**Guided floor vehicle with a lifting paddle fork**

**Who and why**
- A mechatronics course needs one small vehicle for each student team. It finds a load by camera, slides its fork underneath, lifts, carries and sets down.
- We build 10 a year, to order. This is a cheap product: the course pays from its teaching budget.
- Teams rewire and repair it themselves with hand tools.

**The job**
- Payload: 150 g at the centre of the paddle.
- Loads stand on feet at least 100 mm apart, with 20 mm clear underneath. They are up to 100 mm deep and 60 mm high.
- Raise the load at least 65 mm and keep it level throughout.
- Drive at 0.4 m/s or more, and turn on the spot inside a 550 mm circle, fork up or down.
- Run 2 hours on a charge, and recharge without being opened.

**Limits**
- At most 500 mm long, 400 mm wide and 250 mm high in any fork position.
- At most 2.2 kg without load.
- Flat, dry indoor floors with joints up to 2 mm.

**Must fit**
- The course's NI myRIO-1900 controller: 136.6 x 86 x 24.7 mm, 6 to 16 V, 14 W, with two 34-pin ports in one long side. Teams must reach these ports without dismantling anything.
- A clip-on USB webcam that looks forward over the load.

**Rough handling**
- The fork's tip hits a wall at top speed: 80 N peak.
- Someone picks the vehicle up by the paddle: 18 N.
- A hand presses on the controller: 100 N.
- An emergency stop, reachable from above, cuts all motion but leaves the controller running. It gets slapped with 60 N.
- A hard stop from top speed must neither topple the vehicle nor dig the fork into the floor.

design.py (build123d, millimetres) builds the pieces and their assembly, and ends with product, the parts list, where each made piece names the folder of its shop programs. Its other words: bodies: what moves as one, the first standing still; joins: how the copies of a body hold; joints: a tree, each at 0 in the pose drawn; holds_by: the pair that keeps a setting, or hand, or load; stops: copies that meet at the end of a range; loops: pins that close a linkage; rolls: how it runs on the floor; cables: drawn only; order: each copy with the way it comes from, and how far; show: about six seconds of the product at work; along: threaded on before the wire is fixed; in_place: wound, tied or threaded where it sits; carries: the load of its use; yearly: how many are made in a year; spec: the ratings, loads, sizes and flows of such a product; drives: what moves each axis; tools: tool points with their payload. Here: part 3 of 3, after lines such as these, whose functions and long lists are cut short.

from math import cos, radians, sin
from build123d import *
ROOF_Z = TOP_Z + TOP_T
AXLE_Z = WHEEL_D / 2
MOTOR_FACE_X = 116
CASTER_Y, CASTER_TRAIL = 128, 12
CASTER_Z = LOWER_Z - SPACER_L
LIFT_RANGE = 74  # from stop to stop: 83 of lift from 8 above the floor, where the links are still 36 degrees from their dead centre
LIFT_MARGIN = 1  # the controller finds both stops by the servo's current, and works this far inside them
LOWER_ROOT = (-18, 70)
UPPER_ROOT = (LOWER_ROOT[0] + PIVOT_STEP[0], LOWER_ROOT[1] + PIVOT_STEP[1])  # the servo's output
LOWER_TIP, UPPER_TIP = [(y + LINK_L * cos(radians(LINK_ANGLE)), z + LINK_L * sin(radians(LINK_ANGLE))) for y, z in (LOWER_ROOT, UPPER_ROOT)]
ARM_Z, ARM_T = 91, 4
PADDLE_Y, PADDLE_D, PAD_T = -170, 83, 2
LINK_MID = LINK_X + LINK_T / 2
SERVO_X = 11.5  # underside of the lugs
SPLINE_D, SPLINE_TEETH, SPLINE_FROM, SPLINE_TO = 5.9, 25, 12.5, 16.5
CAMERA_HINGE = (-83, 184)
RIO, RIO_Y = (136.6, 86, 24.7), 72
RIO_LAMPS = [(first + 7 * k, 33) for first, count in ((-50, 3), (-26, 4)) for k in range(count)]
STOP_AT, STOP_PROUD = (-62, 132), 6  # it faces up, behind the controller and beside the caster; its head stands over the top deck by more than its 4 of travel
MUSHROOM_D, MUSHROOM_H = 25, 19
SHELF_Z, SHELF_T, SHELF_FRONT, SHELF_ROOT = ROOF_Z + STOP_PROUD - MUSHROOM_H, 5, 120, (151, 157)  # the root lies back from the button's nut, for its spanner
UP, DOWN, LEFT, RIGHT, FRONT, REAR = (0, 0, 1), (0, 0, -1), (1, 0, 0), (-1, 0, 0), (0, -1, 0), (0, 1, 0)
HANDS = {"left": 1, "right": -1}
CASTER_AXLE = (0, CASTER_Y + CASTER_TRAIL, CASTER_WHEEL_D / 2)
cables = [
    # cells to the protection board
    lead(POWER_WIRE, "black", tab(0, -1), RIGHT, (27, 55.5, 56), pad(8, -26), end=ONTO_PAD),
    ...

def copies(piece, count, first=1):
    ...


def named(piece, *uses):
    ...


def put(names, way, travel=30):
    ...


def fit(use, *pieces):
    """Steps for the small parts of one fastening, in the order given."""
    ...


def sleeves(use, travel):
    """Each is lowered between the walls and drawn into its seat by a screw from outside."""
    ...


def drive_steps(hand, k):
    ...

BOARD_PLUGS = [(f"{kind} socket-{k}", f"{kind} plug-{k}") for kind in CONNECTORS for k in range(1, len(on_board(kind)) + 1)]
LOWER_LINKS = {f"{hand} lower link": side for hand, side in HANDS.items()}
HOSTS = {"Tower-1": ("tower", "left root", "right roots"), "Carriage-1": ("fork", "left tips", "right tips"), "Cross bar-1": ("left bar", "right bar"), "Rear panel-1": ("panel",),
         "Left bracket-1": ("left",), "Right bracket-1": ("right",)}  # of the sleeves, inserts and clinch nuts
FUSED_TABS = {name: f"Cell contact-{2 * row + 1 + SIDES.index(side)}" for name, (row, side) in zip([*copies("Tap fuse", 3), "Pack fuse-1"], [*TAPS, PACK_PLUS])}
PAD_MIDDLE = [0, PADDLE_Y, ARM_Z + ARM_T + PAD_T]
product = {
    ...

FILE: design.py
    "joins": [
        *[[f"Tyre-{k}", f"Rim-{k}", "press"] for k in (1, 2)],  # stretched over the rim's bead
        ["Glide-1", "Fork-1", "press"], ["Pad-1", "Fork-1", "glue"], ["Tape-1", "Fork-1", "glue"], ["Sticker-1", "Controller-1", "glue"], ["Tag-1", "Top deck-1", "glue"],
        ["Camera clip-1", "Fork-1", "clamp"],  # it grips the upright and the carriage's plate together
        ["Anchor tie-1", "Top deck-1", "tie"],
        *[[name, host, "press"] for host, uses in HOSTS.items() for piece in ("Pivot sleeve", "Insert", "Clinch nut") for name in named(piece, *uses)],
        ["Main switch-1", "Top deck-1", "snap"],
        *[[name, contact, "solder"] for name, contact in FUSED_TABS.items()],
        *[[f"Cell-{k + 1}", f"Cell holder-{k // 2 + 1}", "snap"] for k in range(4)],
        ["Foam tape-1", "Lower deck-1", "glue"], ["Protection board-1", "Foam tape-1", "glue"], ["Thermistor-1", "Cell holder-2", "glue"],
        *[[header, "Drive board-1", "solder"] for header, _ in BOARD_PLUGS],
        *[[f"Motor plug-{k}", f"Encoder-{k}", "press"] for k in (1, 2)],
        *[[name, "Controller ports-1", "press"] for name in ("Port plug-1", "Port plug-2", "Barrel plug-1", "USB plug-1")],
        *[[housing, header, "press"] for header, housing in BOARD_PLUGS],
    ],
    "joints": [
        *[{"name": f"{hand} wheel", "type": "hinge", "on": "frame", "moves": f"{hand} wheel", "at": [side * MOTOR_FACE_X, 0, AXLE_Z], "axis": [1, 0, 0]} for hand, side in HANDS.items()],
        {"name": "caster swivel", "type": "hinge", "on": "frame", "moves": "caster fork", "at": [0, CASTER_Y, CASTER_Z - 4], "axis": [0, 0, 1]},
        {"name": "caster wheel", "type": "hinge", "on": "caster fork", "moves": "caster wheel", "at": list(CASTER_AXLE), "axis": [1, 0, 0]},
        {"name": "lift", "type": "hinge", "on": "frame", "moves": "crank", "at": [SERVO_X + SPLINE_FROM, *UPPER_ROOT], "axis": [-1, 0, 0], "range": [-LIFT_RANGE, 0]},
        {"name": "fork pivot", "type": "hinge", "on": "crank", "moves": "fork", "at": [LINK_MID, *UPPER_TIP], "axis": [1, 0, 0]},
        *[{"name": link, "type": "hinge", "on": "frame", "moves": link, "at": [side * LINK_MID, *LOWER_ROOT], "axis": [1, 0, 0]} for link, side in LOWER_LINKS.items()],
        {"name": "camera tilt", "type": "hinge", "on": "fork", "moves": "camera", "at": [0, *CAMERA_HINGE], "axis": [1, 0, 0], "range": [-25, 30], "holds_by": ["Camera clip-1", "Camera-1"]},
    ],
    "loops": [{"between": [link, "fork"], "at": [side * LINK_MID, *LOWER_TIP], "axis": [1, 0, 0]} for link, side in LOWER_LINKS.items()],
    "stops": [{"joint": "lift", "at": -LIFT_RANGE, "between": ["Cross bar-1", "Tower-1"]}, {"joint": "lift", "at": 0, "between": ["Carriage-1", "Tower-1"]}],
    "drives": [  # peak is stall, rated a quarter of it at the wheels and a third at the lift; speeds are unloaded
        *[{"joint": f"{hand} wheel", "by": [f"Gearbox-{k}", f"Output shaft-{k}"], "rated": 0.15, "peak": 0.6, "speed": 1020} for k, hand in enumerate(HANDS, 1)],
        {"joint": "lift", "by": ["Servo-1", "Servo output-1"], "rated": 0.42, "peak": 1.27, "speed": 300},
    ],
    "tools": [{"on": "Pad-1", "at": PAD_MIDDLE, "payload_kg": 0.15}],
    "carries": [{"on": ["Pad-1"], "newtons": 1.5}],
    "rolls": {"along": [0, -1, 0], "wheels": [["left wheel", "Tyre-1"], ["right wheel", "Tyre-2"], ["caster wheel", "Caster wheel-1"]]},
    "cables": cables,
    "order": [
        {"put": ["Lower deck-1"]},
        put(copies("Post", 4), UP), *fit("post feet", "Screw M3x14"), put(copies("Leg", 2), DOWN), *fit("legs", "Screw M3x14"),
        *fit("caster", "Spacer", "Screw M3x10"), put(["Caster plate-1", "Caster fork-1", "Caster wheel-1"], DOWN), *fit("caster", "Screw M3x6"), *fit("board", "Spacer", "Screw M3x10"),
        *drive_steps("left", 1), *drive_steps("right", 2),
        put("@left wheel", LEFT), *fit("left", "Wheel screw"), put("@right wheel", RIGHT), *fit("right", "Wheel screw"),
        {"group": "tower", "steps": [
            {"put": ["Tower-1"]}, *fit("tower", "Insert"), *sleeves("left root", 31), *sleeves("right roots", 15),
            put(["Servo-1", "Servo output-1"], UP), *fit("lugs", "Servo screw"), put("Horn-1", LEFT, 10), *fit("horn", "Screw M3x6")]},
        put("@tower", UP), put("Skid-1", DOWN), *fit("tower", "Screw M3x14"),
        {"group": "fork", "steps": [
            {"put": ["Carriage-1"]}, *fit("fork", "Insert"), *sleeves("left tips", 18), *sleeves("right tips", 18),
            put("Fork-1", FRONT), *fit("fork", "Screw M3x10"), put("Glide-1", DOWN, 10), put("Pad-1", UP), put("Tape-1", UP)]},
        # One arm holds the fork against its upper stop, and the other slides the links onto the pressed sleeves
        put("@fork", FRONT, 60),
        put(["Link-2", "Tied link-1"], RIGHT, 12), *fit("right roots", "Screw M3x8"), *fit("right tips", "Screw M3x8"),
        put(["Link-1", "Crank-1"], LEFT, 12), *fit("crank", "Screw M3x8"), *fit("left root", "Screw M3x8"), *fit("left tips", "Screw M3x8"),
        {"group": "cross bar", "steps": [{"put": ["Cross bar-1"]}, *fit("left bar", "Insert"), *fit("right bar", "Insert")]},
        put("@cross bar", UP), *fit("left bar", "Screw M3x10"), *fit("right bar", "Screw M3x10"),
        {"group": "board", "steps": [{"put": ["Drive board-1"]}, put([header for header, _ in BOARD_PLUGS], UP)]},
        put("@board", UP), *fit("board", "Screw M3x6"),
        # The pack is soldered on the bench, empty, and goes in wired
        *[{"group": f"holder {k}", "steps": [{"put": [f"Cell holder-{k}", *copies("Cell contact", 4, 4 * k - 3)]}, put(list(FUSED_TABS)[2 * k - 2:2 * k], UP)]} for k in (1, 2)],
        put("@holder 1", UP), put("@holder 2", UP), *fit("holders", "Holder screw"),
        put("Foam tape-1", UP), put(["Protection board-1", "Thermistor-1"], UP),
        {"group": "panel", "steps": [
            {"put": ["Rear panel-1"]}, *fit("panel", "Insert"), put("Stop switch-1", UP, 40), {"put": ["Stop nut-1"], "path": [[0, 0, -26], [40, 0, 0]]},
            put("Charge socket-1", REAR), {"put": ["Socket nut-1"], "path": [[0, -13, 0], [40, 0, 0]]}]},
        put("@panel", UP), *fit("panel", "Screw M3x10"),
        # The loom is crimped and tested on the bench; its motor plugs pass the lower deck's openings whole
        put("Motor plug-1", RIGHT, 10), put("Motor plug-2", LEFT, 10), put([housing for _, housing in BOARD_PLUGS], UP),
        {"group": "top", "steps": [
            {"put": ["Top deck-1"]}, put("Main switch-1", UP),
            put([*[f"Controller{part}-1" for part in ("", " window", " board", " chips", " ports")], *copies("Controller lamp", len(RIO_LAMPS) + 1)], UP),
            *fit("controller", "Controller screw"), put(["Sticker-1", "Tag-1"], UP)]},
        put("@top", UP, 60), *fit("post heads", "Screw M3x8"),
        put(["Camera clip-1", "Camera-1", "Lens-1"], UP),
        # The jumpers slip sideways through the gate into the top deck's slot
        put(copies("Port plug", 2), FRONT, 12), put(["Barrel plug-1", "USB plug-1"], RIGHT, 15),
        {"put": ["Green tie-1", "Blue tie-1", "Anchor tie-1"], "in_place": "tied"},
        {"put": copies("Cell", 4), "path": [[0, 0, 25], [90, 0, 0]]},
    ],
    "show": [
        {"move": {"lift": LIFT_MARGIN - LIFT_RANGE, "camera tilt": 15}, "seconds": 1.2},
        {"move": {"roll": 200}, "seconds": 1.4},
        {"move": {"lift": -LIFT_MARGIN}, "seconds": 1.2},
        {"move": {"roll": 0, "caster swivel": 180}, "seconds": 1.4},
        {"move": {"lift": LIFT_MARGIN - LIFT_RANGE}, "seconds": 1.2},
    ],
    "spec": {
        "grams": 1700,
        "size": [309, 389, 211], "volts": 14.8, "run_hours": 2,
        "loads": [  # the paddle's tip meets a wall at top speed (a brief peak, which the lift's stops take); it is picked up by the paddle; a hand presses the controller, or slaps the stop button
            {"on": "Fork-1", "newtons": 80, "way": list(REAR), "at": [0, PADDLE_Y - PADDLE_D / 2, ARM_Z + ARM_T / 2]},
            {"on": "Fork-1", "newtons": 18, "way": list(UP), "at": [0, PADDLE_Y, ARM_Z]},
            {"on": "Controller-1", "newtons": 100, "way": list(DOWN), "at": [0, RIO_Y, ROOF_Z + RIO[2]]},
            {"on": "Stop switch-1", "newtons": 60, "way": list(DOWN), "at": [*STOP_AT, SHELF_Z + MUSHROOM_H]},
        ],
    },
}
